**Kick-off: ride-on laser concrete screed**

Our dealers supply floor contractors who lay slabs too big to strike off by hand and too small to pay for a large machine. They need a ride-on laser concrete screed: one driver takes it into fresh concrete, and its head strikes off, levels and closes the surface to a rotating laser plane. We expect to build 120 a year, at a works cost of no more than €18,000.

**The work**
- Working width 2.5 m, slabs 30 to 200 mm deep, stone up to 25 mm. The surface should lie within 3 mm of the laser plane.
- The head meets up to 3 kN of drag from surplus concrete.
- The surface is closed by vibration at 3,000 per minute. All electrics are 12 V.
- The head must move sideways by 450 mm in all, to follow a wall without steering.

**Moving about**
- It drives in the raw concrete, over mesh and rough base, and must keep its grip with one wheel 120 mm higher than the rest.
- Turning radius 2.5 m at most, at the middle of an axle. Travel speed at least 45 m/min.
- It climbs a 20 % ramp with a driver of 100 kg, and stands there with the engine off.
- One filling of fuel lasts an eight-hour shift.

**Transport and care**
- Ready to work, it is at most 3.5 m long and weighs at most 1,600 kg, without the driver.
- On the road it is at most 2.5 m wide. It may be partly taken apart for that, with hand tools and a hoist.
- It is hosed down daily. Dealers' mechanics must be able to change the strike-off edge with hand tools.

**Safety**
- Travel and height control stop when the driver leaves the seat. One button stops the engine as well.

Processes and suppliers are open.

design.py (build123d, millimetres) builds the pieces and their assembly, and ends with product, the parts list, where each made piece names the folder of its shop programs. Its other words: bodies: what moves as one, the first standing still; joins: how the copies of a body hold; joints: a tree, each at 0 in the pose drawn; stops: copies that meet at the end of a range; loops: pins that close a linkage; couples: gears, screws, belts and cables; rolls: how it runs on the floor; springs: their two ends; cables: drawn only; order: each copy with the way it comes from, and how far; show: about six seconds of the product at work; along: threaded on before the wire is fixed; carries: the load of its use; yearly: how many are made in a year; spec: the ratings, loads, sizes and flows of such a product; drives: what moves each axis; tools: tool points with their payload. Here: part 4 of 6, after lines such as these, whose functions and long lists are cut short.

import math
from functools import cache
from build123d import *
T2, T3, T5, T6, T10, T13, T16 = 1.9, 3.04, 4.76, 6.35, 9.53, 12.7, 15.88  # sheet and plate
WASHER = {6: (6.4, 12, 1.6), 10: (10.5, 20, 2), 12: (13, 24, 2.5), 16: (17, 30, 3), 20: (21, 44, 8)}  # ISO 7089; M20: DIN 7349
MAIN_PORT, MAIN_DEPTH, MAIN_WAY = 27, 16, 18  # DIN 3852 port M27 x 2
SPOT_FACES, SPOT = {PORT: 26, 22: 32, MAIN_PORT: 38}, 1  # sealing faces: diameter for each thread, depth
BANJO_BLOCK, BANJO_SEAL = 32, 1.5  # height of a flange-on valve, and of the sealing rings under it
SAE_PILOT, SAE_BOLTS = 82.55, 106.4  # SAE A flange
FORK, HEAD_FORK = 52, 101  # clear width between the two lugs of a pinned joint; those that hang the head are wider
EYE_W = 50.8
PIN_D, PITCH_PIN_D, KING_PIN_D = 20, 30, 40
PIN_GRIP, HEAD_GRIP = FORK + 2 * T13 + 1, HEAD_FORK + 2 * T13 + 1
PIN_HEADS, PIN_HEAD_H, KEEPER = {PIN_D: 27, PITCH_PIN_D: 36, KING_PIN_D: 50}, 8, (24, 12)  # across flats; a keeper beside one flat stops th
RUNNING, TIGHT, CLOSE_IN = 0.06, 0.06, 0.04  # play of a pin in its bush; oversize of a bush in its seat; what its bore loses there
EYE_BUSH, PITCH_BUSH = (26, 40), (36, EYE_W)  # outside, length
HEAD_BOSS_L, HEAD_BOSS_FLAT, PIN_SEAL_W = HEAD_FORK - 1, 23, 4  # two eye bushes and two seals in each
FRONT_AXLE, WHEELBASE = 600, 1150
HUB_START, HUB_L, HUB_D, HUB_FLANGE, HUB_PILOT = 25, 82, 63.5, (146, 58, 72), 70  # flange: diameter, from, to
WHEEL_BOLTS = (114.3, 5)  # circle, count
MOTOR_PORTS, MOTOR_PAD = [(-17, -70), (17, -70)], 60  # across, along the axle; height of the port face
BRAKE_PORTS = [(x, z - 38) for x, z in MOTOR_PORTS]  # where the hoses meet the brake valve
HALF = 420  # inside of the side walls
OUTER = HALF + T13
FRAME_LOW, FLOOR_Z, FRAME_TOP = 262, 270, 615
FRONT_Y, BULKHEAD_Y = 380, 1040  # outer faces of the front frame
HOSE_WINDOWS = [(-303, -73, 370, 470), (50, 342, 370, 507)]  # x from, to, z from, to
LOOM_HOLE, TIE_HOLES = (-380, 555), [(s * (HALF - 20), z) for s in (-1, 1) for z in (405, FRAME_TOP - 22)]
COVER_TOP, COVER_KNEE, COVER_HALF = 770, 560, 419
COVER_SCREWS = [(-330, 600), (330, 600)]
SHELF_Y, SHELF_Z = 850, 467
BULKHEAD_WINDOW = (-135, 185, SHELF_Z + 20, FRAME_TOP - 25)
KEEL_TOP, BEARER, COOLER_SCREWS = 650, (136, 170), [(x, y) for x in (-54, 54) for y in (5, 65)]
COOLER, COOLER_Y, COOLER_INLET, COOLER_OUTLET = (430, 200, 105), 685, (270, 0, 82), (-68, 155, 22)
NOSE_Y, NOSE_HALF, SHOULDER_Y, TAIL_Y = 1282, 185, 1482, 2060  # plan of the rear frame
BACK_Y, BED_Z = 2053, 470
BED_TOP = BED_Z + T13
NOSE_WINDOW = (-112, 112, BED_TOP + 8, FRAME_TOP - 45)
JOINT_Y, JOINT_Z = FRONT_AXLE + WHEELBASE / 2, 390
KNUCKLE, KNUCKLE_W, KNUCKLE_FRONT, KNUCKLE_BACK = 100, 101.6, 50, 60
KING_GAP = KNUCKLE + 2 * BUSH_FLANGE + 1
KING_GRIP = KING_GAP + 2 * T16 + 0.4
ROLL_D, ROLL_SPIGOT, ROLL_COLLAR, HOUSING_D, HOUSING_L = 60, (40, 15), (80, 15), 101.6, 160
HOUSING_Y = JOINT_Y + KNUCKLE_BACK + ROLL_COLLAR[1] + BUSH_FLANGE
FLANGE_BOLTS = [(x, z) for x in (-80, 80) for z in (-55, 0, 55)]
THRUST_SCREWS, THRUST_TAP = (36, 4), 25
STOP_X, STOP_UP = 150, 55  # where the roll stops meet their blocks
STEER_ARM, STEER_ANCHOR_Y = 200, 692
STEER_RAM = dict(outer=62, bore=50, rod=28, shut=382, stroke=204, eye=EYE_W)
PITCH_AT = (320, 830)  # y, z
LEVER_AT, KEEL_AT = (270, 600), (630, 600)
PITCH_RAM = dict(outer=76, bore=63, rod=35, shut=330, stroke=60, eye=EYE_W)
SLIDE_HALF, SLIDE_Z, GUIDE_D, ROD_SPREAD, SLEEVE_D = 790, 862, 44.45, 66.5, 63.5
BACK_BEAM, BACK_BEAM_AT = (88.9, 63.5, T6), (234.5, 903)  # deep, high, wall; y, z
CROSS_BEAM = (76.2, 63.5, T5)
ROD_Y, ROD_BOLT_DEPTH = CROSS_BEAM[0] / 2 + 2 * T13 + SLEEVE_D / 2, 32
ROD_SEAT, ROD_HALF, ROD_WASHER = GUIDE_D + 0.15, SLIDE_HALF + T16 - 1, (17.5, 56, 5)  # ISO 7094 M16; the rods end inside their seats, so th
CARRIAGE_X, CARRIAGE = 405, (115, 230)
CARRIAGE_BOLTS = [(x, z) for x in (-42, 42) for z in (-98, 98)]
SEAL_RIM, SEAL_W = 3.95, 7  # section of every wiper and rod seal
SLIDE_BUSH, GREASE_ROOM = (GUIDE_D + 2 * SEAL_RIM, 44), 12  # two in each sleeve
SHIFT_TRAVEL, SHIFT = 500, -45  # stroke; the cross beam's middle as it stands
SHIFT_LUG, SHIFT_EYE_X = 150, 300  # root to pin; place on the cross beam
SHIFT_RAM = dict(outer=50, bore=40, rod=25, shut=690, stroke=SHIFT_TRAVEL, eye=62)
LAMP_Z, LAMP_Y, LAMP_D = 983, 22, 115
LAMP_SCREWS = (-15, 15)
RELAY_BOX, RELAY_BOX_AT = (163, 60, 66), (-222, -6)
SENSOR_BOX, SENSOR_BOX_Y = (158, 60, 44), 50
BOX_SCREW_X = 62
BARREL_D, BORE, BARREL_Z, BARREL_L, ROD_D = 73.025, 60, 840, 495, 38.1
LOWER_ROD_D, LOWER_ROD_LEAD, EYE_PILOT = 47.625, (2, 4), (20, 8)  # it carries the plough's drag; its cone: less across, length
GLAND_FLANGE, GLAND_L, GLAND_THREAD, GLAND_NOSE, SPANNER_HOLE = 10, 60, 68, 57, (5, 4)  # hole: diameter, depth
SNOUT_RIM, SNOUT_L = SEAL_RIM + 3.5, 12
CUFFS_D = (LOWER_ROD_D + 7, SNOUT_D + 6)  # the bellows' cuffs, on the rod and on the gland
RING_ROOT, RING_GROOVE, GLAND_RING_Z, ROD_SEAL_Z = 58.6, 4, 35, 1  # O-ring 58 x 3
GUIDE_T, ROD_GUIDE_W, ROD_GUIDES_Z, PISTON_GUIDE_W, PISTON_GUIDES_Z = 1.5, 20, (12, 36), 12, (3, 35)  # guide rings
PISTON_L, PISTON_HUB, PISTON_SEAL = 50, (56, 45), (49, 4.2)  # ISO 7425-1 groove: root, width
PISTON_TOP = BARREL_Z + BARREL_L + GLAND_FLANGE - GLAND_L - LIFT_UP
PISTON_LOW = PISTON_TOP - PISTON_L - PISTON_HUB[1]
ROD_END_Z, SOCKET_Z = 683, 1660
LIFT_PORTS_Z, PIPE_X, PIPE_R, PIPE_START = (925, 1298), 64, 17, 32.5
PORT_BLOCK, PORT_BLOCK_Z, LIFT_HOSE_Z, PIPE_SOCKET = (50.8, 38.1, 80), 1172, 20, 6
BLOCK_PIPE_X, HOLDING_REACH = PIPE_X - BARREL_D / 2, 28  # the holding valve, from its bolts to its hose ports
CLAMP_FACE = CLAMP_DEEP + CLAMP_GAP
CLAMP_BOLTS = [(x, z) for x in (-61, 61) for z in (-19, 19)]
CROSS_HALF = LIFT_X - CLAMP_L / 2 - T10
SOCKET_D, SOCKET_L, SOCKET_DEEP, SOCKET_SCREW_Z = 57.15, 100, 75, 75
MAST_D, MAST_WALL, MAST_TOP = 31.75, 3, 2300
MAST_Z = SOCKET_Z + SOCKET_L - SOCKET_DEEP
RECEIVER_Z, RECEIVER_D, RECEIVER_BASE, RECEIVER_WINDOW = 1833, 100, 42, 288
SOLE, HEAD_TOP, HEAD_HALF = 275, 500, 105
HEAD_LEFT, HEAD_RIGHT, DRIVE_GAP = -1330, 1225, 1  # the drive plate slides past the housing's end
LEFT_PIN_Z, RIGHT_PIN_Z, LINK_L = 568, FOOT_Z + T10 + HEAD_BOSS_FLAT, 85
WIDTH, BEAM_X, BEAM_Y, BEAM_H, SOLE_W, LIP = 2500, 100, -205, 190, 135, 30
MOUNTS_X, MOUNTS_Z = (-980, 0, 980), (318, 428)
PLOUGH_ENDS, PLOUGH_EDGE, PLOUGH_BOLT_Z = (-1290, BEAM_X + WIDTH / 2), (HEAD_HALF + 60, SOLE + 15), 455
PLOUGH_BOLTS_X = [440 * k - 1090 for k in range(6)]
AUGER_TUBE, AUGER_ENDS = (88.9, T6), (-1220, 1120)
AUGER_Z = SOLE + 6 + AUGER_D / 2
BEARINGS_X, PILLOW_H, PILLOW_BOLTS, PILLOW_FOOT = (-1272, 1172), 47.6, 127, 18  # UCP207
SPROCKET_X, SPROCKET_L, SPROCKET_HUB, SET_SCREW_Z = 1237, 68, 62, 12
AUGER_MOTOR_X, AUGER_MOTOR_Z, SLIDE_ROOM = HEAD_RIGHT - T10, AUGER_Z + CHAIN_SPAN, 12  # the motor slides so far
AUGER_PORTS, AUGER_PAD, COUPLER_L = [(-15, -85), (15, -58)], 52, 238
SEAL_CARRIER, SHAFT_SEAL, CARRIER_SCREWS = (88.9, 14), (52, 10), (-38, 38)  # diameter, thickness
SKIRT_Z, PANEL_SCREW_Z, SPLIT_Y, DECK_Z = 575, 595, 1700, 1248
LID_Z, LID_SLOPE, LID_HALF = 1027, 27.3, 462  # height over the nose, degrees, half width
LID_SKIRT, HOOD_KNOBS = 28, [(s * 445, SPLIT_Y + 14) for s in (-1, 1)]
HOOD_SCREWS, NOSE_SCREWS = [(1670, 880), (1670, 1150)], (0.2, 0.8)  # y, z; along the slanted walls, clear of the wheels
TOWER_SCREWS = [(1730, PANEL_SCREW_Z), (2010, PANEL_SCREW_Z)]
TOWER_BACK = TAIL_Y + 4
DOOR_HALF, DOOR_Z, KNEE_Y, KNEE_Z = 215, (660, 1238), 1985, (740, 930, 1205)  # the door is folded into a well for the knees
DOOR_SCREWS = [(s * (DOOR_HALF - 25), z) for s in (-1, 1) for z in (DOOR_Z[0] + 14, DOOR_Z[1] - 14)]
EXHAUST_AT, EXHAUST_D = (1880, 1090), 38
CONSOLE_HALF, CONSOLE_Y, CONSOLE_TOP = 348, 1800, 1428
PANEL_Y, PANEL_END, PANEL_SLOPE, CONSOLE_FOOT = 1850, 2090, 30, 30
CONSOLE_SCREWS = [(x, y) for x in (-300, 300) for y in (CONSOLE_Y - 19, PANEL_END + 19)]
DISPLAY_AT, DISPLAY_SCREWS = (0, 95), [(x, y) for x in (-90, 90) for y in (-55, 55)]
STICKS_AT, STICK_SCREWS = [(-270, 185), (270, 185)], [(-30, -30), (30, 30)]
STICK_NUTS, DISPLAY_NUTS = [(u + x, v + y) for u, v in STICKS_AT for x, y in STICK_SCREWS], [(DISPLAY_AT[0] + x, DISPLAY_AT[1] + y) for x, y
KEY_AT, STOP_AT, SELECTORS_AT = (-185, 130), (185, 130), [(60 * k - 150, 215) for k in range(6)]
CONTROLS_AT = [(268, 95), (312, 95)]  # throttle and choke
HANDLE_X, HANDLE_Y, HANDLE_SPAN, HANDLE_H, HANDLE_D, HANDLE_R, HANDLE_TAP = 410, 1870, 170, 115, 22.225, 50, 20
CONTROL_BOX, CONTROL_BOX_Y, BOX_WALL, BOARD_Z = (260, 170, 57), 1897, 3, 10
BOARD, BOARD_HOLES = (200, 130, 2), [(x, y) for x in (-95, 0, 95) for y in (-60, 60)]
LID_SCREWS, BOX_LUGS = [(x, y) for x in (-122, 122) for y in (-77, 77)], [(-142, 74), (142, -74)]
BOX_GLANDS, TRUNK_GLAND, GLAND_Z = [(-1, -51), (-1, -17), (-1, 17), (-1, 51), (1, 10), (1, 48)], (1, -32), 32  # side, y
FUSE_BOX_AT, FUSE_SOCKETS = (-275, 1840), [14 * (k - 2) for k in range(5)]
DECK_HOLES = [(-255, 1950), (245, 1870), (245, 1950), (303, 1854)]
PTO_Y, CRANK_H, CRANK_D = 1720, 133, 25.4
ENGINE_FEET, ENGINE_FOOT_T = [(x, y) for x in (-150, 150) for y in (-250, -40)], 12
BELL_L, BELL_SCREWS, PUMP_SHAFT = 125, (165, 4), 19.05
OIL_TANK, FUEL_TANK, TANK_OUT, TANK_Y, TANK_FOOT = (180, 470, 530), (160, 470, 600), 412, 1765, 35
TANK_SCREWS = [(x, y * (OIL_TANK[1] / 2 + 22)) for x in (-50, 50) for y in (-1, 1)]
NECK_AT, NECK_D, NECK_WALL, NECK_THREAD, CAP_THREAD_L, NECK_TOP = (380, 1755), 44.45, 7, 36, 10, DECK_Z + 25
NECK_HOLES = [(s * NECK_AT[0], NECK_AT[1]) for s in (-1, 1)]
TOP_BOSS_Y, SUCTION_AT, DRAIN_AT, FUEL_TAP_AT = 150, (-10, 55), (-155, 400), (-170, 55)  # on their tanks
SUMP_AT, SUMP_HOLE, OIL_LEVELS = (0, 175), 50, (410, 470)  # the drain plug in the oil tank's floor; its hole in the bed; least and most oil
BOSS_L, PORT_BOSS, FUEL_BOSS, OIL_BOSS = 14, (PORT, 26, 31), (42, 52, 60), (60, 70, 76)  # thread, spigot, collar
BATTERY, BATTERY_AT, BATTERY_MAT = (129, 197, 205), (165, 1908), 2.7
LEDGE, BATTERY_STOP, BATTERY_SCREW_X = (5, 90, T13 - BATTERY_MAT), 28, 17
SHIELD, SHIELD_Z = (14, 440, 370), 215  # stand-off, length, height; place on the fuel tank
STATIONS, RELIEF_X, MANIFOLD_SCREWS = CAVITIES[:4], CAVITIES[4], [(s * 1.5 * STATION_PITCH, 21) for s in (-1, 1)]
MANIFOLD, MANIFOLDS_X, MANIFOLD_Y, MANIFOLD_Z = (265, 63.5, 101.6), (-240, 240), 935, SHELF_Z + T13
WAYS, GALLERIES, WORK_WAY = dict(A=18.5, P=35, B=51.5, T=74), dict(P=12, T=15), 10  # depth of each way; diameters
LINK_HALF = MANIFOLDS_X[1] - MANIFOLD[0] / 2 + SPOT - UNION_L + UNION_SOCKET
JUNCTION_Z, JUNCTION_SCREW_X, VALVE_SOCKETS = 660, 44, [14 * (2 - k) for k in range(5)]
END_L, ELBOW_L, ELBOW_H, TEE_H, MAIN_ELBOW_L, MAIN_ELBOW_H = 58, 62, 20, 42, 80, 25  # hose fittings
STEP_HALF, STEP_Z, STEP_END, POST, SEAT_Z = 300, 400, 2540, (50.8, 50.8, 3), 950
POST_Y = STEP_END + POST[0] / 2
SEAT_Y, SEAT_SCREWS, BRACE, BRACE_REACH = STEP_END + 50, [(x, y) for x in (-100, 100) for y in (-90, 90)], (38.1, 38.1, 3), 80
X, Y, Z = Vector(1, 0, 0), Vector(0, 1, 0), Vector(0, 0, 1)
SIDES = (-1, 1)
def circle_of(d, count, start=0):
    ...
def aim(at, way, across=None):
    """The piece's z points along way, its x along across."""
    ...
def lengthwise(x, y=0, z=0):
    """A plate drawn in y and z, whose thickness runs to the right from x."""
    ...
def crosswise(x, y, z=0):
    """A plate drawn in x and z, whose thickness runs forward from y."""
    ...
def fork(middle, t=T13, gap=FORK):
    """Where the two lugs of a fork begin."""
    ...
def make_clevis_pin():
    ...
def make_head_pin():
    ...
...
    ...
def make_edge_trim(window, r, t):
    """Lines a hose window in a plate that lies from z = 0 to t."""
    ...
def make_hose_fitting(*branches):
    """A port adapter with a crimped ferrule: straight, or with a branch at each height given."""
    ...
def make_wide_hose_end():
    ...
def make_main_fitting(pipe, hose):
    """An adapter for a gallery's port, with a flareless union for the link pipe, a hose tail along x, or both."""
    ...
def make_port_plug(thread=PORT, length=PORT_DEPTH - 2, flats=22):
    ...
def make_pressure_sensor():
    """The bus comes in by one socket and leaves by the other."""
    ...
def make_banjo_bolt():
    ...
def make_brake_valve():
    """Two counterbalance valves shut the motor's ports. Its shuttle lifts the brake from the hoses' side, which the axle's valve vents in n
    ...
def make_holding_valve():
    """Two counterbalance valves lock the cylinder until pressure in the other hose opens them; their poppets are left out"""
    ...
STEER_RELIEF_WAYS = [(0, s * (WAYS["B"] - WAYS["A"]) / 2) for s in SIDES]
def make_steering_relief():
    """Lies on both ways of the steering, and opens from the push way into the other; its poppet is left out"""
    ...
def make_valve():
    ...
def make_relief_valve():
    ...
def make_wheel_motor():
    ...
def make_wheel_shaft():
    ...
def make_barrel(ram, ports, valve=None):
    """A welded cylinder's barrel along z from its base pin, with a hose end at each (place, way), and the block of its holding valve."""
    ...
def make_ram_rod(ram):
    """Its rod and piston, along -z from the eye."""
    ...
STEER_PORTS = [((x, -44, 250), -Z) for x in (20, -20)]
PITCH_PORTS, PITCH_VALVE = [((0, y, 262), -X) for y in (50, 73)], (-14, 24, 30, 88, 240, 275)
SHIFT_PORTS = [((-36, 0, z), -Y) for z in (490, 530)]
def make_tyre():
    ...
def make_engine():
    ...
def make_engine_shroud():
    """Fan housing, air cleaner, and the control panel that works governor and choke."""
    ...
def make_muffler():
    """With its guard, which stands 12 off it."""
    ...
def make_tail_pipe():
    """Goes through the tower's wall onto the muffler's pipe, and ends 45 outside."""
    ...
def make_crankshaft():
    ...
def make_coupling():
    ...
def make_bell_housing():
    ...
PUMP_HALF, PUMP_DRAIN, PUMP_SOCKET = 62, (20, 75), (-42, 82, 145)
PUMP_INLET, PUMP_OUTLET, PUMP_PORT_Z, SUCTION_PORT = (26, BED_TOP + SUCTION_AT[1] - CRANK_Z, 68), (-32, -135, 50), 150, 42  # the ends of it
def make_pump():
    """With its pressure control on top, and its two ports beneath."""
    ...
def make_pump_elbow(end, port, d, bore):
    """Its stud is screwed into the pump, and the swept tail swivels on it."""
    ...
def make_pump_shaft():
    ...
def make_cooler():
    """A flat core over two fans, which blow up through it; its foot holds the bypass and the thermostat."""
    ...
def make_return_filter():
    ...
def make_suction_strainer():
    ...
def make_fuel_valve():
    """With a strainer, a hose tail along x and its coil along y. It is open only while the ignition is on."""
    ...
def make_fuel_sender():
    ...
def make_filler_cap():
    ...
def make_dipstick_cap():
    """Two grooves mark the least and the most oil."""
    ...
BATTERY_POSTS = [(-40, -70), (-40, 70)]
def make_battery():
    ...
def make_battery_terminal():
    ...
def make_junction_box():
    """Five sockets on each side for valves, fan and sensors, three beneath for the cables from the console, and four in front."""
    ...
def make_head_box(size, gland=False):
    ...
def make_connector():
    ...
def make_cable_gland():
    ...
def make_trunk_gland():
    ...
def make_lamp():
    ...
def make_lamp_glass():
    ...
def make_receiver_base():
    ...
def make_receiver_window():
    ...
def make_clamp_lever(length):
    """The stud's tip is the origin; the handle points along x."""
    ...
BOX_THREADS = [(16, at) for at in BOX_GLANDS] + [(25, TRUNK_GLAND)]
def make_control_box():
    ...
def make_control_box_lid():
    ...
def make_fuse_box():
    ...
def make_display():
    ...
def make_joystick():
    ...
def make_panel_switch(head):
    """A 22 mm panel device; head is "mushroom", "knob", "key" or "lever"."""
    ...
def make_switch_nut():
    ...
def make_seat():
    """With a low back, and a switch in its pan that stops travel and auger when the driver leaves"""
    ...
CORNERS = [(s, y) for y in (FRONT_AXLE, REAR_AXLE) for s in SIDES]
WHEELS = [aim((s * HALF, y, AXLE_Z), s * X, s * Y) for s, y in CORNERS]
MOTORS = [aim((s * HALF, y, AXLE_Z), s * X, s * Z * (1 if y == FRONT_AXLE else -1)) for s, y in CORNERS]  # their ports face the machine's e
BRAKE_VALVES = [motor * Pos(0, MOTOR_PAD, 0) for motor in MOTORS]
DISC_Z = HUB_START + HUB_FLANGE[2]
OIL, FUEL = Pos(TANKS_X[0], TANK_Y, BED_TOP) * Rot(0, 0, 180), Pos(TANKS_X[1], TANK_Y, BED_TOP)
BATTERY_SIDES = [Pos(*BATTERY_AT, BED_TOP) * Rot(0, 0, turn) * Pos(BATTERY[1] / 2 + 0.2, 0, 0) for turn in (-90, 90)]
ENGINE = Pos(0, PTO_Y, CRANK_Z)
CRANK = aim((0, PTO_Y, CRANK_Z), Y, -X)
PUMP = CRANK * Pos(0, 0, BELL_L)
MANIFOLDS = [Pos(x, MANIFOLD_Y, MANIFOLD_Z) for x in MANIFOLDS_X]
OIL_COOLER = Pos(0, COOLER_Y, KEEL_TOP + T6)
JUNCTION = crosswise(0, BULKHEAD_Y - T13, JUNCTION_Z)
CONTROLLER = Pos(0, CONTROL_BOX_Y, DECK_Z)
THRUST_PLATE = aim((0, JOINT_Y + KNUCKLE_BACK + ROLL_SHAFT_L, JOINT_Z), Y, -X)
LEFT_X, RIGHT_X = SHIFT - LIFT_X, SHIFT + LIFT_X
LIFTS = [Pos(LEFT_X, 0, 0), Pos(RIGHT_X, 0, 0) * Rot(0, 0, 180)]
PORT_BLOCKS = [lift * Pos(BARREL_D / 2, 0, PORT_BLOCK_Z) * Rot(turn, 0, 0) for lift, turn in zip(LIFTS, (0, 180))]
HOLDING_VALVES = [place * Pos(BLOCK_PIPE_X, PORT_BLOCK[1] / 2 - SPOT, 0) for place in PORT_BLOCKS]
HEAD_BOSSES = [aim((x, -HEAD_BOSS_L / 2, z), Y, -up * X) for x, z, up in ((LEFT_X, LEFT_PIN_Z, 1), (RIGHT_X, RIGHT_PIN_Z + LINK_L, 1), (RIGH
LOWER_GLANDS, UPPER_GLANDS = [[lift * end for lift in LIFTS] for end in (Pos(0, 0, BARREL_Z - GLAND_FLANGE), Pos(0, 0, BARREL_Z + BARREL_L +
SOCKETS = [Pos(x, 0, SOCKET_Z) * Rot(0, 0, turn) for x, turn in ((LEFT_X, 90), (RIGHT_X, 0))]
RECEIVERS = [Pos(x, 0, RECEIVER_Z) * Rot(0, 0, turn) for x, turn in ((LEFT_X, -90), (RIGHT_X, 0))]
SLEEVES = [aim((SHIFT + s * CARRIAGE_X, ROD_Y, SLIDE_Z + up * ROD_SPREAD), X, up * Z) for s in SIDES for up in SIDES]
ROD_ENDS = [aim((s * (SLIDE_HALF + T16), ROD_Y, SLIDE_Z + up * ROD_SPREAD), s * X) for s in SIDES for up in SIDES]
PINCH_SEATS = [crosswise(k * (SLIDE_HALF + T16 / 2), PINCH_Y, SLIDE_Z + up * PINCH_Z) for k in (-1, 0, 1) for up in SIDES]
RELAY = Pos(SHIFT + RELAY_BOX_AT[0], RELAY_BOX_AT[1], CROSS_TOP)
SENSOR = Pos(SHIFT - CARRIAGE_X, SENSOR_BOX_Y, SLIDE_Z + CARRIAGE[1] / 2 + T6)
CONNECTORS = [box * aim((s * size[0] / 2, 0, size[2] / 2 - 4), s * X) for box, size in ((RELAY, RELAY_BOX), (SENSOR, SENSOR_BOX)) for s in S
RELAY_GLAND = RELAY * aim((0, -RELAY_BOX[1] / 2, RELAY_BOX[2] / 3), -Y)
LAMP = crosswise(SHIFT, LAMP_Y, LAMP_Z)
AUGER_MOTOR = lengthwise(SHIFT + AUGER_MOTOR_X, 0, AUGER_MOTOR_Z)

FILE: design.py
SHAFT_ENTRY = lengthwise(SHIFT + HEAD_RIGHT - SEAL_CARRIER[1], 0, AUGER_Z)
CARRIER_SEATS = [SHAFT_ENTRY * Pos(y, 0, SEAL_CARRIER[1] + T10) for y in CARRIER_SCREWS]
DRIVE_JOURNAL = aim((SHIFT + AUGER_ENDS[1], 0, AUGER_Z), X, -Y)
SPROCKETS = [aim((SHIFT + SPROCKET_X + SPROCKET_L, 0, AUGER_Z), -X, -Y), lengthwise(SHIFT + SPROCKET_X, 0, AUGER_MOTOR_Z)]
PILLOWS = [aim((SHIFT + x, 0, AUGER_Z), s * X, s * Y) for s, x in zip(SIDES, BEARINGS_X)]
PILLOW_SEATS = [place * aim((s * PILLOW_BOLTS / 2, PILLOW_H - PILLOW_FOOT, 0), -Y) for place in PILLOWS for s in SIDES]
PLOUGH_SEATS = [REAR_WALL * aim((SHIFT + x, HEAD_HALF + T6, PLOUGH_BOLT_Z), Y) for x in PLOUGH_BOLTS_X]
POSTS = [Pos(BATTERY_AT[0] + x, BATTERY_AT[1] + y, BED_TOP + BATTERY_MAT + BATTERY[2]) for x, y in BATTERY_POSTS]
CASE_X = SHIFT + HEAD_RIGHT + T10
MOUNTS = [(SHIFT + BEAM_X + x, z) for x in MOUNTS_X for z in MOUNTS_Z]
SHIFT_LUGS_Z = fork(SLIDE_Z, T6, CROSS_BEAM[1])
STEER_BASE, STEER_EYE = Vector(-STEER_ARM, STEER_ANCHOR_Y, JOINT_Z), Vector(-STEER_ARM, JOINT_Y, JOINT_Z)
SHIFT_BASE, SHIFT_EYE = Vector(SHIFT_LUG - SLIDE_HALF, SHIFT_LUG, SLIDE_Z), Vector(SHIFT + SHIFT_EYE_X, SHIFT_LUG, SLIDE_Z)
STEER_BARREL, PITCH_BARREL, SHIFT_BARREL = aim(STEER_BASE, Y, Z), aim((0, *KEEL_AT), -Y, X), aim(SHIFT_BASE, X, Z)
FORK_HALF, HEAD_FORK_HALF, HORN_X = FORK / 2 + T13, HEAD_FORK / 2 + T13, HALF + T13 / 2
FLIP = Rot(180, 0, 0)


def pin_at(middle, way, half, keeper):
    """A pin through a fork, with its head on the side toward way, and a flat toward its keeper."""
    return aim(Vector(middle) + way * half, way, keeper.cross(way))


def gallery_port(k, end, way):
    return MANIFOLDS[k] * aim((end * (MANIFOLD[0] / 2 - SPOT), 0, MANIFOLD[2] - WAYS[way]), end * X, Z if way == "T" else Y)


def work_ports(k, station, face=-1):
    """A and B, in a manifold's front face or in its rear one."""
    return [MANIFOLDS[k] * aim((STATIONS[station], face * (MANIFOLD[1] / 2 - SPOT), MANIFOLD[2] - WAYS[way]), face * Y, X) for way in "AB"]


def tank_side(place, tank, at):
    return place * aim((-tank[0] / 2 - BOSS_L, *at), -X, Z)


def bosses(piece, faces):
    return [face * Pos(0, 0, -BOSS_L) * piece for face in faces]


CLEVIS_PINS = [pin_at(STEER_BASE, Z, FORK_HALF, -X), pin_at(STEER_EYE, Z, FORK_HALF, X), pin_at((0, *KEEL_AT), -X, FORK_HALF, Y), pin_at((0, *LEVER_AT), -X, FORK_HALF, Z),
               pin_at(SHIFT_BASE, Z, CROSS_BEAM[1] / 2 + T6, -X), pin_at(SHIFT_EYE, Z, CROSS_BEAM[1] / 2 + T6, -Y)]
HEAD_PINS = [pin_at((x, 0, z), -Y, HEAD_FORK_HALF, keeper) for x, z, keeper in ((LEFT_X, LEFT_PIN_Z, X), (RIGHT_X, RIGHT_PIN_Z + LINK_L, -Z), (RIGHT_X, RIGHT_PIN_Z, Z))]
PITCH_PINS = [pin_at((s * HORN_X, *PITCH_AT), s * X, FORK_HALF, Z) for s in SIDES]
KING_PIN = pin_at((0, JOINT_Y, JOINT_Z), Z, KING_GAP / 2 + T16, -Y)
KEEPERS = [pin * Pos(0, PIN_HEADS[d] / 2 + 0.8, 0) for d, pins in ((PIN_D, CLEVIS_PINS + HEAD_PINS), (PITCH_PIN_D, PITCH_PINS), (KING_PIN_D, [KING_PIN])) for pin in pins]
PIN_END, HEAD_PIN_END, KING_END = Pos(0, 0, -PIN_GRIP) * FLIP, Pos(0, 0, -HEAD_GRIP) * FLIP, KING_PIN * Pos(0, 0, -KING_GRIP) * FLIP
STEER_WAYS, PITCH_WAYS, LEFT_WAYS, RIGHT_WAYS = [work_ports(0, station) for station in range(4)]
REAR_WAYS, FRONT_WAYS, SHIFT_WAYS, AUGER_WAYS = [work_ports(1, station, -1 if station else 1) for station in range(4)]
VALVE_SEATS = [m * Pos(x, 0, MANIFOLD[2] - SPOT) for m in MANIFOLDS for x in STATIONS]
VALVE_KINDS = {"Valve": (0, 6), "Lift valve": (1, 2, 3), "Motor valve": (4, 5, 7)}  # their stations, from the left
SENSOR_PORTS = work_ports(1, 0) + work_ports(1, 3, 1) + work_ports(1, 1, 1)  # rear axle, auger, front axle
SUPPLY_TEE, RETURN_ELBOW = gallery_port(1, -1, "P"), gallery_port(1, 1, "T")
BANJO_TOP = BANJO_SEAL + BANJO_BLOCK
STEER_RELIEF = MANIFOLDS[0] * Pos(STATIONS[0], MANIFOLD[1] / 2 - SPOT, MANIFOLD[2] - (WAYS["A"] + WAYS["B"]) / 2)
BANJOS = [valve * aim((x, BANJO_TOP, z), Y) for valves, ports in ((BRAKE_VALVES, MOTOR_PORTS), (HOLDING_VALVES, [(0, s * LIFT_HOSE_Z) for s in SIDES]), ([STEER_RELIEF], STEER_RELIEF_WAYS)) for valve in valves for x, z in ports]
LIFT_ENDS = [valve * aim((HOLDING_REACH, BANJO_TOP - BANJO_BLOCK / 2, s * up * LIFT_HOSE_Z), X) for valve, up in zip(HOLDING_VALVES, (1, -1)) for s in SIDES]
MOTOR_FITTINGS = [[valve * aim((s * x * (-1 if y == FRONT_AXLE else 1), BANJO_TOP, z), Y, -Z) for x, z in BRAKE_PORTS] for valve, (s, y) in zip(BRAKE_VALVES, CORNERS)]
CASE_DRAIN = PUMP * aim((PUMP_DRAIN[0], PUMP_HALF, PUMP_DRAIN[1]), Y)
COUPLERS = [AUGER_MOTOR * aim((x, AUGER_PAD, z), Y) for x, z in AUGER_PORTS]
SUCTION, DRAIN, FUEL_TAP = tank_side(OIL, OIL_TANK, SUCTION_AT), tank_side(OIL, OIL_TANK, DRAIN_AT), tank_side(FUEL, FUEL_TANK, FUEL_TAP_AT)
SUMP = OIL * aim((*SUMP_AT, -BOSS_L), -Z)
FILTER, SENDER = [place * Pos(0, TOP_BOSS_Y, tank[2] + BOSS_L) for place, tank in ((OIL, OIL_TANK), (FUEL, FUEL_TANK))]
*BOX_ENTRIES, TRUNK_ENTRY = [CONTROLLER * aim((s * CONTROL_BOX[0] / 2, y, GLAND_Z), s * X) for _, (s, y) in BOX_THREADS]
CAPS_AT = [aim((1015, -55, HEAD_TOP + 22), X, Z), aim((1085, -HEAD_HALF - 16, 490), -Y, Z), aim((1100, -78, 603), X, Z)]
SWITCHES = [PANEL.location * Pos(*at) for at in (STOP_AT, KEY_AT, *CONTROLS_AT, *SELECTORS_AT)]

SCREWS = {
    "Motor bolt": "ISO4017 M12x30", "Hub bolt": "ISO4017 M12x30", "Wheel bolt": "ISO4017 M12x25", "Flange bolt": "ISO4017 M12x25", "Thrust screw": "ISO4762 M12x35",
    "Manifold screw": "ISO4762 M10x120", "Junction screw": "ISO4762 M6x45", "Panel screw": "ISO7380 M8x16", "Door screw": "ISO7380 M6x12", "Console screw": "ISO7380 M6x12",
    "Engine bolt": "ISO4017 M10x25", "Bell screw": "ISO4762 M8x25", "Pump screw": "ISO4762 M10x30", "Coupling screw": "ISO4026 M8x12", "Bed screw": "ISO4762 M8x16",
    "Cooler screw": "ISO4762 M8x16", "Carrier screw": "ISO4762 M6x25",
    "Handle bolt": "ISO4017 M10x20", "Seat screw": "ISO4762 M8x20", "Box screw": "ISO4762 M5x12", "Display screw": "ISO4762 M5x16", "Lid screw": "ISO4762 M4x12", "Board screw": "ISO4762 M3x8",
    "Rod bolt": "ISO4017 M16x30", "Pinch screw": "ISO4762 M8x45", "Carriage bolt": "ISO4017 M12x25", "Clamp bolt": "ISO4017 M12x130", "Lamp screw": "ISO4762 M6x16", "Foot bolt": "ISO4017 M12x40",
    "Pull bolt": "ISO4017 M10x55", "Jack screw": "ISO4017 M12x80", "Pillow bolt": "ISO4017 M12x40", "Bearing screw": "ISO4026 M8x8", "Sprocket screw": "ISO4026 M8x16",
    "Drive bolt": "ISO4017 M10x25", "Tension bolt": "ISO4017 M10x25", "Auger motor bolt": "ISO4017 M12x25",
    "Case screw": "ISO4762 M8x120", "Plough bolt": "ISO4017 M10x25", "Wing bolt": "ISO4017 M8x20", "Beam bolt": "ISO4017 M10x20", "Vibrator screw": "ISO4762 M8x20"}


def screws(name, places):
    return many(make_screw(SCREWS[name]), places)


def many(piece, places):
    return [place * piece for place in places]


if __name__ == "__main__":
    assembly = Compound(children=[
        Pos(0, 0, FLOOR_Z) * make_front_floor(),  # Front floor-1
        *many(make_front_side(), [lengthwise(x) for x in fork(0, T13, 2 * HALF)]),  # Front side
        crosswise(0, FRONT_Y + T10) * make_front_plate(),  # Front plate-1
        crosswise(0, BULKHEAD_Y) * make_bulkhead(),  # Bulkhead-1
        *many(make_keel(), [lengthwise(x) for x in fork(0)]),  # Keel
        Pos(0, COOLER_Y, KEEL_TOP) * make_cooler_bearer(),  # Cooler bearer-1
        *many(make_steering_anchor(), [Pos(-STEER_ARM, STEER_ANCHOR_Y, z) for z in fork(JOINT_Z)]),  # Steering anchor
        Pos(0, 0, SHELF_Z) * make_valve_shelf(),  # Valve shelf-1
        *many(make_king_plate(), [Pos(0, JOINT_Y, z) for z in fork(JOINT_Z, T16, KING_GAP)]),  # King plate
        *many(make_pitch_boss(), [lengthwise(s * HORN_X - EYE_W / 2, *PITCH_AT) for s in SIDES]),  # Pitch boss
        *many(make_pitch_bush(), [lengthwise(s * HORN_X - EYE_W / 2, *PITCH_AT) for s in SIDES]),  # Pitch bush
        make_front_cover(),  # Front cover-1
        *many(make_cover_side(), [lengthwise(x) for x in fork(0, T3, 2 * COVER_HALF - 12)]),  # Cover side

        Pos(0, JOINT_Y, JOINT_Z) * make_knuckle(),  # Knuckle-1
        aim((0, JOINT_Y + KNUCKLE_BACK, JOINT_Z), Y, -X) * make_roll_shaft(),  # Roll shaft-1
        *many(make_steering_arm(), [Pos(-STEER_ARM, JOINT_Y, z) for z in fork(JOINT_Z)]),  # Steering arm
        *many(make_king_bush(), [aim((0, JOINT_Y, JOINT_Z + s * KNUCKLE / 2), -s * Z) for s in SIDES]),  # King bush
        KING_PIN * make_king_pin(),  # King pin-1
        KING_END * make_washer(*WASHER[20]),  # King washer-1
        KING_END * Pos(0, 0, WASHER[20][2]) * make_nut(20),  # King nut-1
        aim((0, HOUSING_Y, JOINT_Z), Y, -Z) * make_roll_housing(),  # Roll housing-1
        *many(make_grease_nipple(), [aim((0, JOINT_Y - KNUCKLE_FRONT, JOINT_Z), -Y), aim((0, HOUSING_Y + HOUSING_L / 2, JOINT_Z - HOUSING_D / 2), -Z)]),  # Grease nipple
        crosswise(0, NOSE_Y, JOINT_Z) * make_roll_flange(),  # Roll flange-1

        *many(make_roll_bush(), [aim((0, HOUSING_Y, JOINT_Z), Y), aim((0, HOUSING_Y + HOUSING_L, JOINT_Z), -Y)]),  # Roll bush
        *screws("Flange bolt", [crosswise(x, NOSE_Y - T13, JOINT_Z + z) for x, z in FLANGE_BOLTS]),  # Flange bolt
        THRUST_PLATE * make_thrust_plate(),  # Thrust plate-1
        *screws("Thrust screw", [THRUST_PLATE * Pos(x, y, T13) for x, y in circle_of(*THRUST_SCREWS, 45)]),  # Thrust screw
        *many(make_roll_stop(), [aim((0, JOINT_Y + KNUCKLE_BACK + (s - 1) * T13 / 2, JOINT_Z), -s * Y, s * X) for s in SIDES]),  # Roll stop
        *many(make_stop_block(), [lengthwise(s * STOP_X - T16 / 2, NOSE_Y, JOINT_Z + STOP_UP) for s in SIDES]),  # Stop block
        STEER_BARREL * make_barrel(STEER_RAM, STEER_PORTS),  # Steering cylinder-1
        aim(STEER_EYE, Y, Z) * make_ram_rod(STEER_RAM),  # Steering rod-1
        *many(make_clevis_pin(), CLEVIS_PINS),  # Clevis pin
        *many(make_washer(*WASHER[16]), [pin * PIN_END for pin in CLEVIS_PINS]),  # Clevis washer
        *many(make_nut(16), [pin * PIN_END * Pos(0, 0, WASHER[16][2]) for pin in CLEVIS_PINS]),  # Clevis nut
        *many(make_pin_keeper(), KEEPERS),  # Pin keeper

        make_rear_wall(),  # Rear wall-1
        crosswise(0, BACK_Y) * make_back_plate(),  # Back plate-1
        Pos(0, 0, BED_Z) * make_engine_bed(),  # Engine bed-1
        *many(make_step_gusset(), [lengthwise(x) for x in fork(0, T6, 2 * STEP_HALF)]),  # Step gusset
        make_footplate(),  # Footplate-1
        make_footrest(),  # Footrest-1
        lengthwise(-STEP_HALF, POST_Y, STEP_Z - POST[1] / 2) * make_step_tube(),  # Step tube-1
        Pos(0, POST_Y, STEP_Z) * make_seat_post(),  # Seat post-1
        aim((0, STEP_END, SEAT_Z - BRACE_REACH), Z - Y, Z + Y) * make_seat_brace(),  # Seat brace-1
        Pos(0, SEAT_Y, SEAT_Z) * make_seat_plate(),  # Seat plate-1
        Pos(0, SEAT_Y, SEAT_Z + T6) * make_seat(),  # Seat-1
        *screws("Seat screw", [aim((x, SEAT_Y + y, SEAT_Z), -Z) for x, y in SEAT_SCREWS]),  # Seat screw

        *many(make_wheel_motor(), MOTORS),  # Wheel motor
        *many(make_brake_valve(), BRAKE_VALVES),  # Brake valve
        *many(make_banjo_bolt(), BANJOS),  # Banjo bolt
        *many(make_wheel_shaft(), WHEELS),  # Wheel shaft
        *screws("Motor bolt", [wheel * Pos(x, y, T13) for wheel in WHEELS for x, y in circle_of(SAE_BOLTS, 4, 45)]),  # Motor bolt
        *many(make_hub(), [wheel * Pos(0, 0, HUB_START) for wheel in WHEELS]),  # Hub
        *many(make_washer(13.5, 44, 4), [wheel * Pos(0, 0, HUB_START + HUB_L) for wheel in WHEELS]),  # Hub washer
        *screws("Hub bolt", [wheel * Pos(0, 0, HUB_START + HUB_L + 4) for wheel in WHEELS]),  # Hub bolt
        *many(make_wheel_disc(), [wheel * Pos(0, 0, DISC_Z) for wheel in WHEELS]),  # Wheel disc
        *many(make_rim(), [wheel * Pos(0, 0, DISC_Z + T10 / 2) for wheel in WHEELS]),  # Rim
        *many(make_tyre(), [wheel * Pos(0, 0, DISC_Z + T10 / 2) for wheel in WHEELS]),  # Tyre
        *screws("Wheel bolt", [wheel * Pos(x, y, DISC_Z + T10) for wheel in WHEELS for x, y in circle_of(*WHEEL_BOLTS)]),  # Wheel bolt

        OIL * make_oil_tank_shell(),  # Oil tank shell-1
        OIL * make_oil_tank_top(),  # Oil tank top-1
        FUEL * make_fuel_tank_shell(),  # Fuel tank shell-1
        FUEL * make_fuel_tank_top(),  # Fuel tank top-1
        FUEL * Pos(-FUEL_TANK[0] / 2, 0, SHIELD_Z) * make_heat_shield(),  # Heat shield-1
        *bosses(make_oil_boss(), [FILTER, SUCTION]),  # Oil boss
        *bosses(make_fuel_boss(), [SENDER, FUEL_TAP]),  # Fuel boss
        *bosses(make_port_boss(), [DRAIN, SUMP]),  # Port boss
        OIL * Pos(neck_on(OIL_TANK, -1)) * make_oil_neck(),  # Oil neck-1
        FUEL * Pos(neck_on(FUEL_TANK, 1)) * make_fuel_neck(),  # Fuel neck-1
        Pos(*NECK_HOLES[0], NECK_TOP) * make_dipstick_cap(),  # Dipstick cap-1
        Pos(*NECK_HOLES[1], NECK_TOP) * make_filler_cap(),  # Filler cap-1
        SUMP * make_port_plug(),  # Drain plug-1
        FILTER * make_return_filter(),  # Return filter-1
        SENDER * make_fuel_sender(),  # Fuel sender-1
        SUCTION * make_suction_strainer(),  # Suction strainer-1
        FUEL_TAP * make_fuel_valve(),  # Fuel valve-1
        *screws("Bed screw", [tank * Pos(x, y, T3) for tank in (OIL, FUEL) for x, y in TANK_SCREWS]),  # Bed screw
        *many(make_battery_stop(), BATTERY_SIDES),  # Battery stop
        Pos(*BATTERY_AT, BED_TOP) * make_battery_mat(),  # Battery mat-1
        Pos(*BATTERY_AT, BED_TOP + BATTERY_MAT) * make_battery(),  # Battery-1
        POSTS[0] * make_battery_terminal(),  # Plus terminal-1
        POSTS[1] * make_battery_terminal(),  # Minus terminal-1
        *many(make_battery_clamp(), [place * Pos(0, 0, T13) for place in BATTERY_SIDES]),  # Battery clamp
        *screws("Bed screw", [place * Pos(BATTERY_SCREW_X, 0, T13 + T5) for place in BATTERY_SIDES]),  # Bed screw
        *many(make_isolator(), [Pos(x, PTO_Y + y, BED_TOP) for x, y in ENGINE_FEET]),  # Engine mount
        ENGINE * make_engine(),  # Engine-1
        ENGINE * make_engine_shroud(),  # Engine shroud-1
        ENGINE * make_muffler(),  # Muffler-1
        aim((20 - HALF, *EXHAUST_AT), -X, Y) * make_tail_pipe(),  # Tail pipe-1
        CRANK * make_crankshaft(),  # Crankshaft-1
        *screws("Engine bolt", [ENGINE * Pos(x, y, ENGINE_FOOT_T - CRANK_H) for x, y in ENGINE_FEET]),  # Engine bolt
        CRANK * make_coupling(),  # Coupling-1
        *screws("Coupling screw", [CRANK * aim((0, d / 2 - 0.01 + 12, z), Y) for d, z in ((CRANK_D, 42), (PUMP_SHAFT, 100))]),  # Coupling screw
        CRANK * make_bell_housing(),  # Bell housing-1
        *screws("Bell screw", [CRANK * Pos(x, y, 10) for x, y in circle_of(*BELL_SCREWS, 45)]),  # Bell screw
        PUMP * make_pump(),  # Pump-1
        PUMP * make_pump_shaft(),  # Pump shaft-1
        PUMP * make_pump_elbow(PUMP_INLET, SUCTION_PORT, 40, 32),  # Suction hose elbow-1
        PUMP * make_pump_elbow(PUMP_OUTLET, MAIN_PORT, 26, MAIN_WAY),  # Pressure hose elbow-1
        *screws("Pump screw", [PUMP * Pos(s * SAE_BOLTS / 2, 0, 14) for s in SIDES]),  # Pump screw

        *many(make_manifold(), MANIFOLDS),  # Manifold
        *many(make_valve(), [VALVE_SEATS[k] for k in VALVE_KINDS["Valve"]]),  # Valve
        *many(make_valve(), [VALVE_SEATS[k] for k in VALVE_KINDS["Lift valve"]]),  # Lift valve
        *many(make_valve(), [VALVE_SEATS[k] for k in VALVE_KINDS["Motor valve"]]),  # Motor valve
        *many(make_relief_valve(), [m * Pos(RELIEF_X, 0, MANIFOLD[2] - SPOT) for m in MANIFOLDS]),  # Relief valve
        *many(make_pressure_sensor(), SENSOR_PORTS),  # Pressure sensor
        *many(make_port_plug(), work_ports(0, 1, 1) + work_ports(0, 3, 1)),  # Port plug
        STEER_RELIEF * make_steering_relief(),  # Steering relief-1
        *many(make_port_plug(MAIN_PORT, MAIN_DEPTH - 3, 32), [gallery_port(0, -1, "P"), gallery_port(0, -1, "T"), gallery_port(1, 1, "P")]),  # Gallery plug
        *many(make_main_fitting(True, False), [gallery_port(0, 1, "P"), gallery_port(0, 1, "T"), gallery_port(1, -1, "T")]),  # Pipe union
        SUPPLY_TEE * make_main_fitting(True, True),  # Supply tee-1
        RETURN_ELBOW * make_main_fitting(False, True),  # Return elbow-1
        *many(make_link_pipe(), [lengthwise(-LINK_HALF, MANIFOLD_Y, MANIFOLD_Z + MANIFOLD[2] - WAYS[way]) for way in "PT"]),  # Link pipe
        *screws("Manifold screw", [m * Pos(x, y, MANIFOLD[2]) for m in MANIFOLDS for x, y in MANIFOLD_SCREWS]),  # Manifold screw
        *many(make_hose_fitting(), STEER_WAYS + PITCH_WAYS + LEFT_WAYS + RIGHT_WAYS + FRONT_WAYS + SHIFT_WAYS + REAR_WAYS + LIFT_ENDS + [CASE_DRAIN, DRAIN]),  # Hose end
        *many(make_wide_hose_end(), AUGER_WAYS),  # Wide hose end
        *many(make_hose_fitting(TEE_H), MOTOR_FITTINGS[0] + MOTOR_FITTINGS[2]),  # Hose elbow
        *many(make_hose_fitting(ELBOW_H, TEE_H), MOTOR_FITTINGS[1] + MOTOR_FITTINGS[3]),  # Hose tee
        OIL_COOLER * make_cooler(),  # Oil cooler-1
        *screws("Cooler screw", [OIL_COOLER * Pos(x, y, -T6) * FLIP for x, y in COOLER_SCREWS]),  # Cooler screw
        JUNCTION * make_junction_box(),  # Junction box-1
        *screws("Junction screw", [JUNCTION * Pos(s * JUNCTION_SCREW_X, 0, 36) for s in SIDES]),  # Junction screw
        crosswise(LOOM_HOLE[0], FRONT_Y + T10, LOOM_HOLE[1]) * make_grommet(26, T10),  # Loom grommet-1
        crosswise(0, FRONT_Y + T10) * make_edge_trim(HOSE_WINDOWS[0], 30, T10),  # Left window trim-1
        crosswise(0, FRONT_Y + T10) * make_edge_trim(HOSE_WINDOWS[1], 30, T10),  # Right window trim-1
        crosswise(0, BULKHEAD_Y) * make_edge_trim(BULKHEAD_WINDOW, 15, T13),  # Bulkhead trim-1
        crosswise(0, NOSE_Y + T13) * make_edge_trim(NOSE_WINDOW, 15, T13),  # Nose trim-1

        make_tower(),  # Tower-1
        *many(make_hood_strip(), [lengthwise(x) for x in (-OUTER, OUTER - T10)]),  # Hood strip
        Pos(0, 0, DECK_Z - T6) * make_deck(),  # Deck-1
        *many(make_grommet(50, T6), [Pos(x, y, DECK_Z - T6) for x, y in DECK_HOLES + NECK_HOLES]),  # Deck grommet
        *many(make_handle(), [Pos(s * HANDLE_X, HANDLE_Y, DECK_Z) * Rot(0, 0, 90) for s in SIDES]),  # Handle
        *screws("Handle bolt", [aim((s * HANDLE_X, HANDLE_Y + y, DECK_Z - T6), -Z) for s in SIDES for y in (0, HANDLE_SPAN)]),  # Handle bolt
        make_service_door(),  # Service door-1
        *many(make_door_cheek(), [lengthwise(x) for x in fork(0, T2, 2 * DOOR_HALF - 10)]),  # Door cheek
        *many(make_clinch_nut(6), [crosswise(x, TOWER_BACK, z) for x, z in DOOR_SCREWS]),  # Door nut
        *screws("Door screw", [aim((x, TOWER_BACK + T3 + T2, z), Y) for x, z in DOOR_SCREWS]),  # Door screw
        make_hood_nose(),  # Hood nose-1
        Pos(0, NOSE_Y, LID_Z) * Rot(LID_SLOPE, 0, 0) * make_hood_lid(),  # Hood lid-1
        make_lid_skirt(),  # Lid skirt-1
        *many(make_hood_knob(), [Pos(x, y, DECK_Z) for x, y in HOOD_KNOBS]),  # Hood knob
        *screws("Panel screw", [aim((s * (OUTER + T3), y, z), s * X) for s in SIDES for y, z in TOWER_SCREWS]),  # Panel screw
        *screws("Panel screw", [aim((s * (OUTER + T2), y, z), s * X) for s in SIDES for y, z in HOOD_SCREWS]),  # Panel screw
        *screws("Panel screw", [aim(at + way * T2, way) for at, way in slanted_screws()]),  # Panel screw
        *screws("Panel screw", [aim((x, y, z), way) for y, way in ((FRONT_Y - T3, -Y), (BULKHEAD_Y + T3, Y)) for x, z in COVER_SCREWS]),  # Panel screw
        CONTROLLER * make_control_box(),  # Control box-1
        CONTROLLER * Pos(0, 0, BOARD_Z) * make_controller_board(),  # Controller board-1
        *screws("Board screw", [CONTROLLER * Pos(x, y, BOARD_Z + BOARD[2]) for x, y in BOARD_HOLES]),  # Board screw
        CONTROLLER * Pos(0, 0, CONTROL_BOX[2]) * make_control_box_lid(),  # Control box lid-1
        *screws("Lid screw", [CONTROLLER * Pos(x, y, CONTROL_BOX[2] + BOX_WALL) for x, y in LID_SCREWS]),  # Lid screw
        *many(make_cable_gland(), BOX_ENTRIES + [RELAY_GLAND]),  # Cable gland
        TRUNK_ENTRY * make_trunk_gland(),  # Trunk gland-1
        Pos(*FUSE_BOX_AT, DECK_Z) * make_fuse_box(),  # Fuse box-1
        make_console(),  # Console-1
        *many(make_console_side(), [lengthwise(x) for x in fork(0, T3, 2 * CONSOLE_HALF - 12)]),  # Console side
        Pos(0, CONSOLE_Y - CONSOLE_FOOT, DECK_Z) * make_console_seal(),  # Console seal-1
        *screws("Console screw", [CONTROLLER * Pos(x, y, BOX_WALL) for x, y in BOX_LUGS] + [Pos(FUSE_BOX_AT[0] + s * 45, FUSE_BOX_AT[1], DECK_Z + 4) for s in SIDES]),  # Console screw
        *screws("Console screw", [Pos(x, y, DECK_Z + T3) for x, y in CONSOLE_SCREWS]),  # Console screw
        PANEL.location * Pos(*DISPLAY_AT) * make_display(),  # Display-1
        *many(make_joystick(), [PANEL.location * Pos(*at) for at in STICKS_AT]),  # Joystick
        *many(make_clinch_nut(5), [PANEL.location * Pos(x, y, -T3) * FLIP for x, y in DISPLAY_NUTS + STICK_NUTS]),  # Console nut
        *screws("Display screw", [PANEL.location * Pos(x, y, 8) for x, y in DISPLAY_NUTS]),  # Display screw
        *screws("Box screw", [PANEL.location * Pos(x, y, 4) for x, y in STICK_NUTS]),  # Box screw
        SWITCHES[0] * make_panel_switch("mushroom"),  # Stop button-1
        SWITCHES[1] * make_panel_switch("key"),  # Key switch-1
        SWITCHES[2] * make_panel_switch("knob"),  # Throttle control-1
        SWITCHES[3] * make_panel_switch("knob"),  # Choke control-1
        *many(make_panel_switch("lever"), SWITCHES[4:]),  # Selector switch
        *many(make_switch_nut(), [place * Pos(0, 0, -T3) * FLIP for place in SWITCHES]),  # Switch nut

        lengthwise(-SLIDE_HALF, *BACK_BEAM_AT) * make_back_beam(),  # Back beam-1
        *many(make_slide_end(), [lengthwise(x, 0, SLIDE_Z) for x in fork(0, T16, 2 * SLIDE_HALF)]),  # Slide end
        lengthwise(-T16 / 2, 0, SLIDE_Z) * make_rod_stay(),  # Rod stay-1
        *many(make_pitch_lug(), [lengthwise(x) for s in SIDES for x in fork(s * HORN_X)]),  # Pitch lug
        *many(make_pitch_lever(), [lengthwise(x) for x in fork(0)]),  # Pitch lever
        *many(make_shift_lug(), [Pos(-SLIDE_HALF, SHIFT_LUG, z) for z in SHIFT_LUGS_Z] + [Pos(SHIFT_EYE.X, 0, z) * Rot(0, 0, 90) for z in SHIFT_LUGS_Z]),  # Shift lug
        *many(make_pitch_pin(), PITCH_PINS),  # Pitch pin
        *many(make_washer(*WASHER[20]), [pin * PIN_END for pin in PITCH_PINS]),  # Pitch washer
        *many(make_nut(20), [pin * PIN_END * Pos(0, 0, WASHER[20][2]) for pin in PITCH_PINS]),  # Pitch nut
        PITCH_BARREL * make_barrel(PITCH_RAM, PITCH_PORTS, PITCH_VALVE),  # Pitch cylinder-1
        aim((0, *LEVER_AT), -Y, X) * make_ram_rod(PITCH_RAM),  # Pitch rod-1
        SHIFT_BARREL * make_barrel(SHIFT_RAM, SHIFT_PORTS),  # Shift cylinder-1
        aim(SHIFT_EYE, X, Z) * make_ram_rod(SHIFT_RAM),  # Shift rod-1
        *many(make_guide_rod(), [lengthwise(-ROD_HALF, ROD_Y, SLIDE_Z + up * ROD_SPREAD) for up in SIDES]),  # Guide rod
        *screws("Pinch screw", PINCH_SEATS),  # Pinch screw
        *many(make_washer(*ROD_WASHER), ROD_ENDS),  # Rod washer
        *screws("Rod bolt", [end * Pos(0, 0, ROD_WASHER[2]) for end in ROD_ENDS]),  # Rod bolt
        *many(make_carriage(), [crosswise(SHIFT + s * CARRIAGE_X, CROSS_BEAM[0] / 2 + 2 * T13, SLIDE_Z) for s in SIDES]),  # Carriage
        *many(make_slide_sleeve(), [place * Pos(0, 0, -CARRIAGE[0] / 2) for place in SLEEVES]),  # Slide sleeve
        *many(make_slide_bush(), [place * Pos(0, 0, z) for place in SLEEVES for z in fork(0, SLIDE_BUSH[1], GREASE_ROOM)]),  # Slide bush
        *many(make_grease_nipple(), [place * aim((SLEEVE_D / 2, 0, 0), X) for place in SLEEVES]),  # Grease nipple
        *many(make_grease_nipple(), [pin * Pos(0, 0, PIN_HEAD_H) for pin in PITCH_PINS] + [place * aim((EYE_W / 2, 0, HEAD_BOSS_L / 2), X) for place in HEAD_BOSSES]),  # Grease nipple
        *many(make_wiper(GUIDE_D), [place * Rot(turn, 0, 0) * Pos(0, 0, CARRIAGE[0] / 2 - SEAL_W) for place in SLEEVES for turn in (180, 0)]),  # Slide wiper

        lengthwise(SHIFT - CROSS_HALF, 0, SLIDE_Z) * make_cross_beam(),  # Cross beam-1
        *many(make_beam_cap(), [lengthwise(x, 0, SLIDE_Z) for x in fork(SHIFT, T10, 2 * CROSS_HALF)]),  # Beam cap
        *many(make_carriage_plate(), [crosswise(SHIFT + s * CARRIAGE_X, CROSS_BEAM[0] / 2 + T13, SLIDE_Z) for s in SIDES]),  # Carriage plate
        *many(make_carriage_rib(), [aim((SHIFT + s * CARRIAGE_X + up * T6 / 2, CROSS_BEAM[0] / 2, SLIDE_Z + up * CROSS_BEAM[1] / 2), -up * X, -Y) for s in SIDES for up in SIDES]),  # Carriage rib
        *screws("Carriage bolt", [crosswise(SHIFT + s * CARRIAGE_X + x, CROSS_BEAM[0] / 2, SLIDE_Z + z) for s in SIDES for x, z in CARRIAGE_BOLTS]),  # Carriage bolt
        SENSOR * Pos(0, 0, -T6) * make_sensor_shelf(),  # Sensor shelf-1
        SENSOR * make_head_box(SENSOR_BOX),  # Tilt sensor box-1
        RELAY * make_head_box(RELAY_BOX, True),  # Relay box-1
        *screws("Box screw", [box * Pos(s * BOX_SCREW_X, 0, 6) for box in (RELAY, SENSOR) for s in SIDES]),  # Box screw
        *many(make_connector(), CONNECTORS),  # Connector
        crosswise(SHIFT, LAMP_Y + T5) * make_lamp_bracket(),  # Lamp bracket-1
        LAMP * make_lamp(),  # Work lamp-1
        LAMP * make_lamp_glass(),  # Lamp glass-1
        *screws("Lamp screw", [LAMP * Pos(x, 0, -T5) * FLIP for x in LAMP_SCREWS]),  # Lamp screw
        *many(make_clamp_half(), [Pos(x, 0, SLIDE_Z) * Rot(0, 0, turn) for turn in (0, 180) for x in (LEFT_X, RIGHT_X)]),  # Clamp half
        *many(make_cheek(), [crosswise(x, y, SLIDE_Z) for y in (CLAMP_FACE + T10, -CLAMP_FACE) for x in (LEFT_X, RIGHT_X)]),  # Cheek
        *screws("Clamp bolt", [crosswise(at + x, -CLAMP_FACE - T10, SLIDE_Z + z) for at in (LEFT_X, RIGHT_X) for x, z in CLAMP_BOLTS]),  # Clamp bolt
        *many(make_nut(12), [aim((at + x, CLAMP_FACE + T10, SLIDE_Z + z), Y) for at in (LEFT_X, RIGHT_X) for x, z in CLAMP_BOLTS]),  # Clamp nut

        *many(make_lift_barrel(), [lift * Pos(0, 0, BARREL_Z) for lift in LIFTS]),  # Lift barrel
        *many(make_port_block(), PORT_BLOCKS),  # Port block
        *many(make_holding_valve(), HOLDING_VALVES),  # Holding valve
        *many(make_lower_pipe(), [lift * Pos(0, 0, LIFT_PORTS_Z[0]) for lift in LIFTS]),  # Lower pipe
        *many(make_upper_pipe(), [lift * Pos(0, 0, LIFT_PORTS_Z[1]) for lift in LIFTS]),  # Upper pipe
        *many(make_lower_gland(), LOWER_GLANDS),  # Lower gland
        *many(make_upper_gland(), UPPER_GLANDS),  # Upper gland
        *many(make_wiper(LOWER_ROD_D), [gland * Pos(0, 0, SEAL_W - SNOUT_L) * FLIP for gland in LOWER_GLANDS]),  # Lower wiper
        *many(make_wiper(ROD_D), [gland * Pos(0, 0, SEAL_W - SNOUT_L) * FLIP for gland in UPPER_GLANDS]),  # Upper wiper

        *many(make_rod_seal(LOWER_ROD_D), [gland * Pos(0, 0, ROD_SEAL_Z) for gland in LOWER_GLANDS]),  # Lower rod seal
        *many(make_rod_seal(ROD_D), [gland * Pos(0, 0, ROD_SEAL_Z) for gland in UPPER_GLANDS]),  # Upper rod seal
        *many(make_guide_ring(LOWER_ROD_D), [gland * Pos(0, 0, z + 0.1) for gland in LOWER_GLANDS for z in ROD_GUIDES_Z]),  # Lower guide ring
        *many(make_guide_ring(ROD_D), [gland * Pos(0, 0, z + 0.1) for gland in UPPER_GLANDS for z in ROD_GUIDES_Z]),  # Upper guide ring
        *many(make_o_ring(), [gland * Pos(0, 0, GLAND_RING_Z + RING_GROOVE / 2) for gland in LOWER_GLANDS + UPPER_GLANDS]),  # O-ring
        *many(make_piston_seal(), [lift * Pos(0, 0, PISTON_TOP - PISTON_L / 2) for lift in LIFTS]),  # Piston seal
        *many(make_washer(BORE - 2 * GUIDE_T, BORE - RUNNING, PISTON_GUIDE_W), [lift * Pos(0, 0, PISTON_TOP - PISTON_L + z) for lift in LIFTS for z in PISTON_GUIDES_Z]),  # Piston guide ring
        *many(make_piston(), [lift * Pos(0, 0, PISTON_LOW) for lift in LIFTS]),  # Piston
        *many(make_upper_rod(), [lift * Pos(0, 0, SOCKET_Z) * FLIP for lift in LIFTS]),  # Upper rod
        *many(make_lower_rod(), [lift * Pos(0, 0, ROD_END_Z) for lift in LIFTS]),  # Lower rod
        *many(make_bellows(), [lift * Pos(0, 0, ROD_END_Z) for lift in LIFTS]),  # Bellows
        *many(make_clip(CUFFS_D[0]), [Pos(x, 0, ROD_END_Z + 1.5) for x in (LEFT_X, RIGHT_X)]),  # Rod clip
        *many(make_clip(CUFFS_D[1]), [Pos(x, 0, BARREL_Z - GLAND_FLANGE - 9) for x in (LEFT_X, RIGHT_X)]),  # Gland clip
        Pos(LEFT_X, 0, ROD_END_Z) * make_long_rod_eye(),  # Long rod eye-1
        Pos(RIGHT_X, 0, ROD_END_Z) * make_short_rod_eye(),  # Short rod eye-1
        *many(make_head_boss(), HEAD_BOSSES),  # Head boss
        *many(make_eye_bush(), [place * Pos(0, 0, z) for place in HEAD_BOSSES for z in (PIN_SEAL_W, HEAD_BOSS_L - PIN_SEAL_W - EYE_BUSH[1])]),  # Eye bush
        *many(make_lip_seal(PIN_D, EYE_BUSH[0], PIN_SEAL_W), [place * Pos(0, 0, z) for place in HEAD_BOSSES for z in (0, HEAD_BOSS_L - PIN_SEAL_W)]),  # Pin seal
        *many(make_head_pin(), HEAD_PINS),  # Head pin
        *many(make_washer(*WASHER[16]), [pin * HEAD_PIN_END for pin in HEAD_PINS]),  # Head washer
        *many(make_nut(16), [pin * HEAD_PIN_END * Pos(0, 0, WASHER[16][2]) for pin in HEAD_PINS]),  # Head nut
        *many(make_mast_socket(), SOCKETS),  # Mast socket
        *many(make_mast(), [lift * Pos(0, 0, MAST_Z) for lift in LIFTS]),  # Mast
        *many(make_mast_plug(), [lift * Pos(0, 0, MAST_TOP) for lift in LIFTS]),  # Mast plug
        *many(make_clamp_lever(16), [socket * aim((MAST_D / 2, 0, SOCKET_SCREW_Z), X, -Z) for socket in SOCKETS]),  # Mast lever
        *many(make_receiver_base(), RECEIVERS),  # Receiver base
        *many(make_receiver_window(), [place * Pos(0, 0, RECEIVER_BASE) for place in RECEIVERS]),  # Receiver window
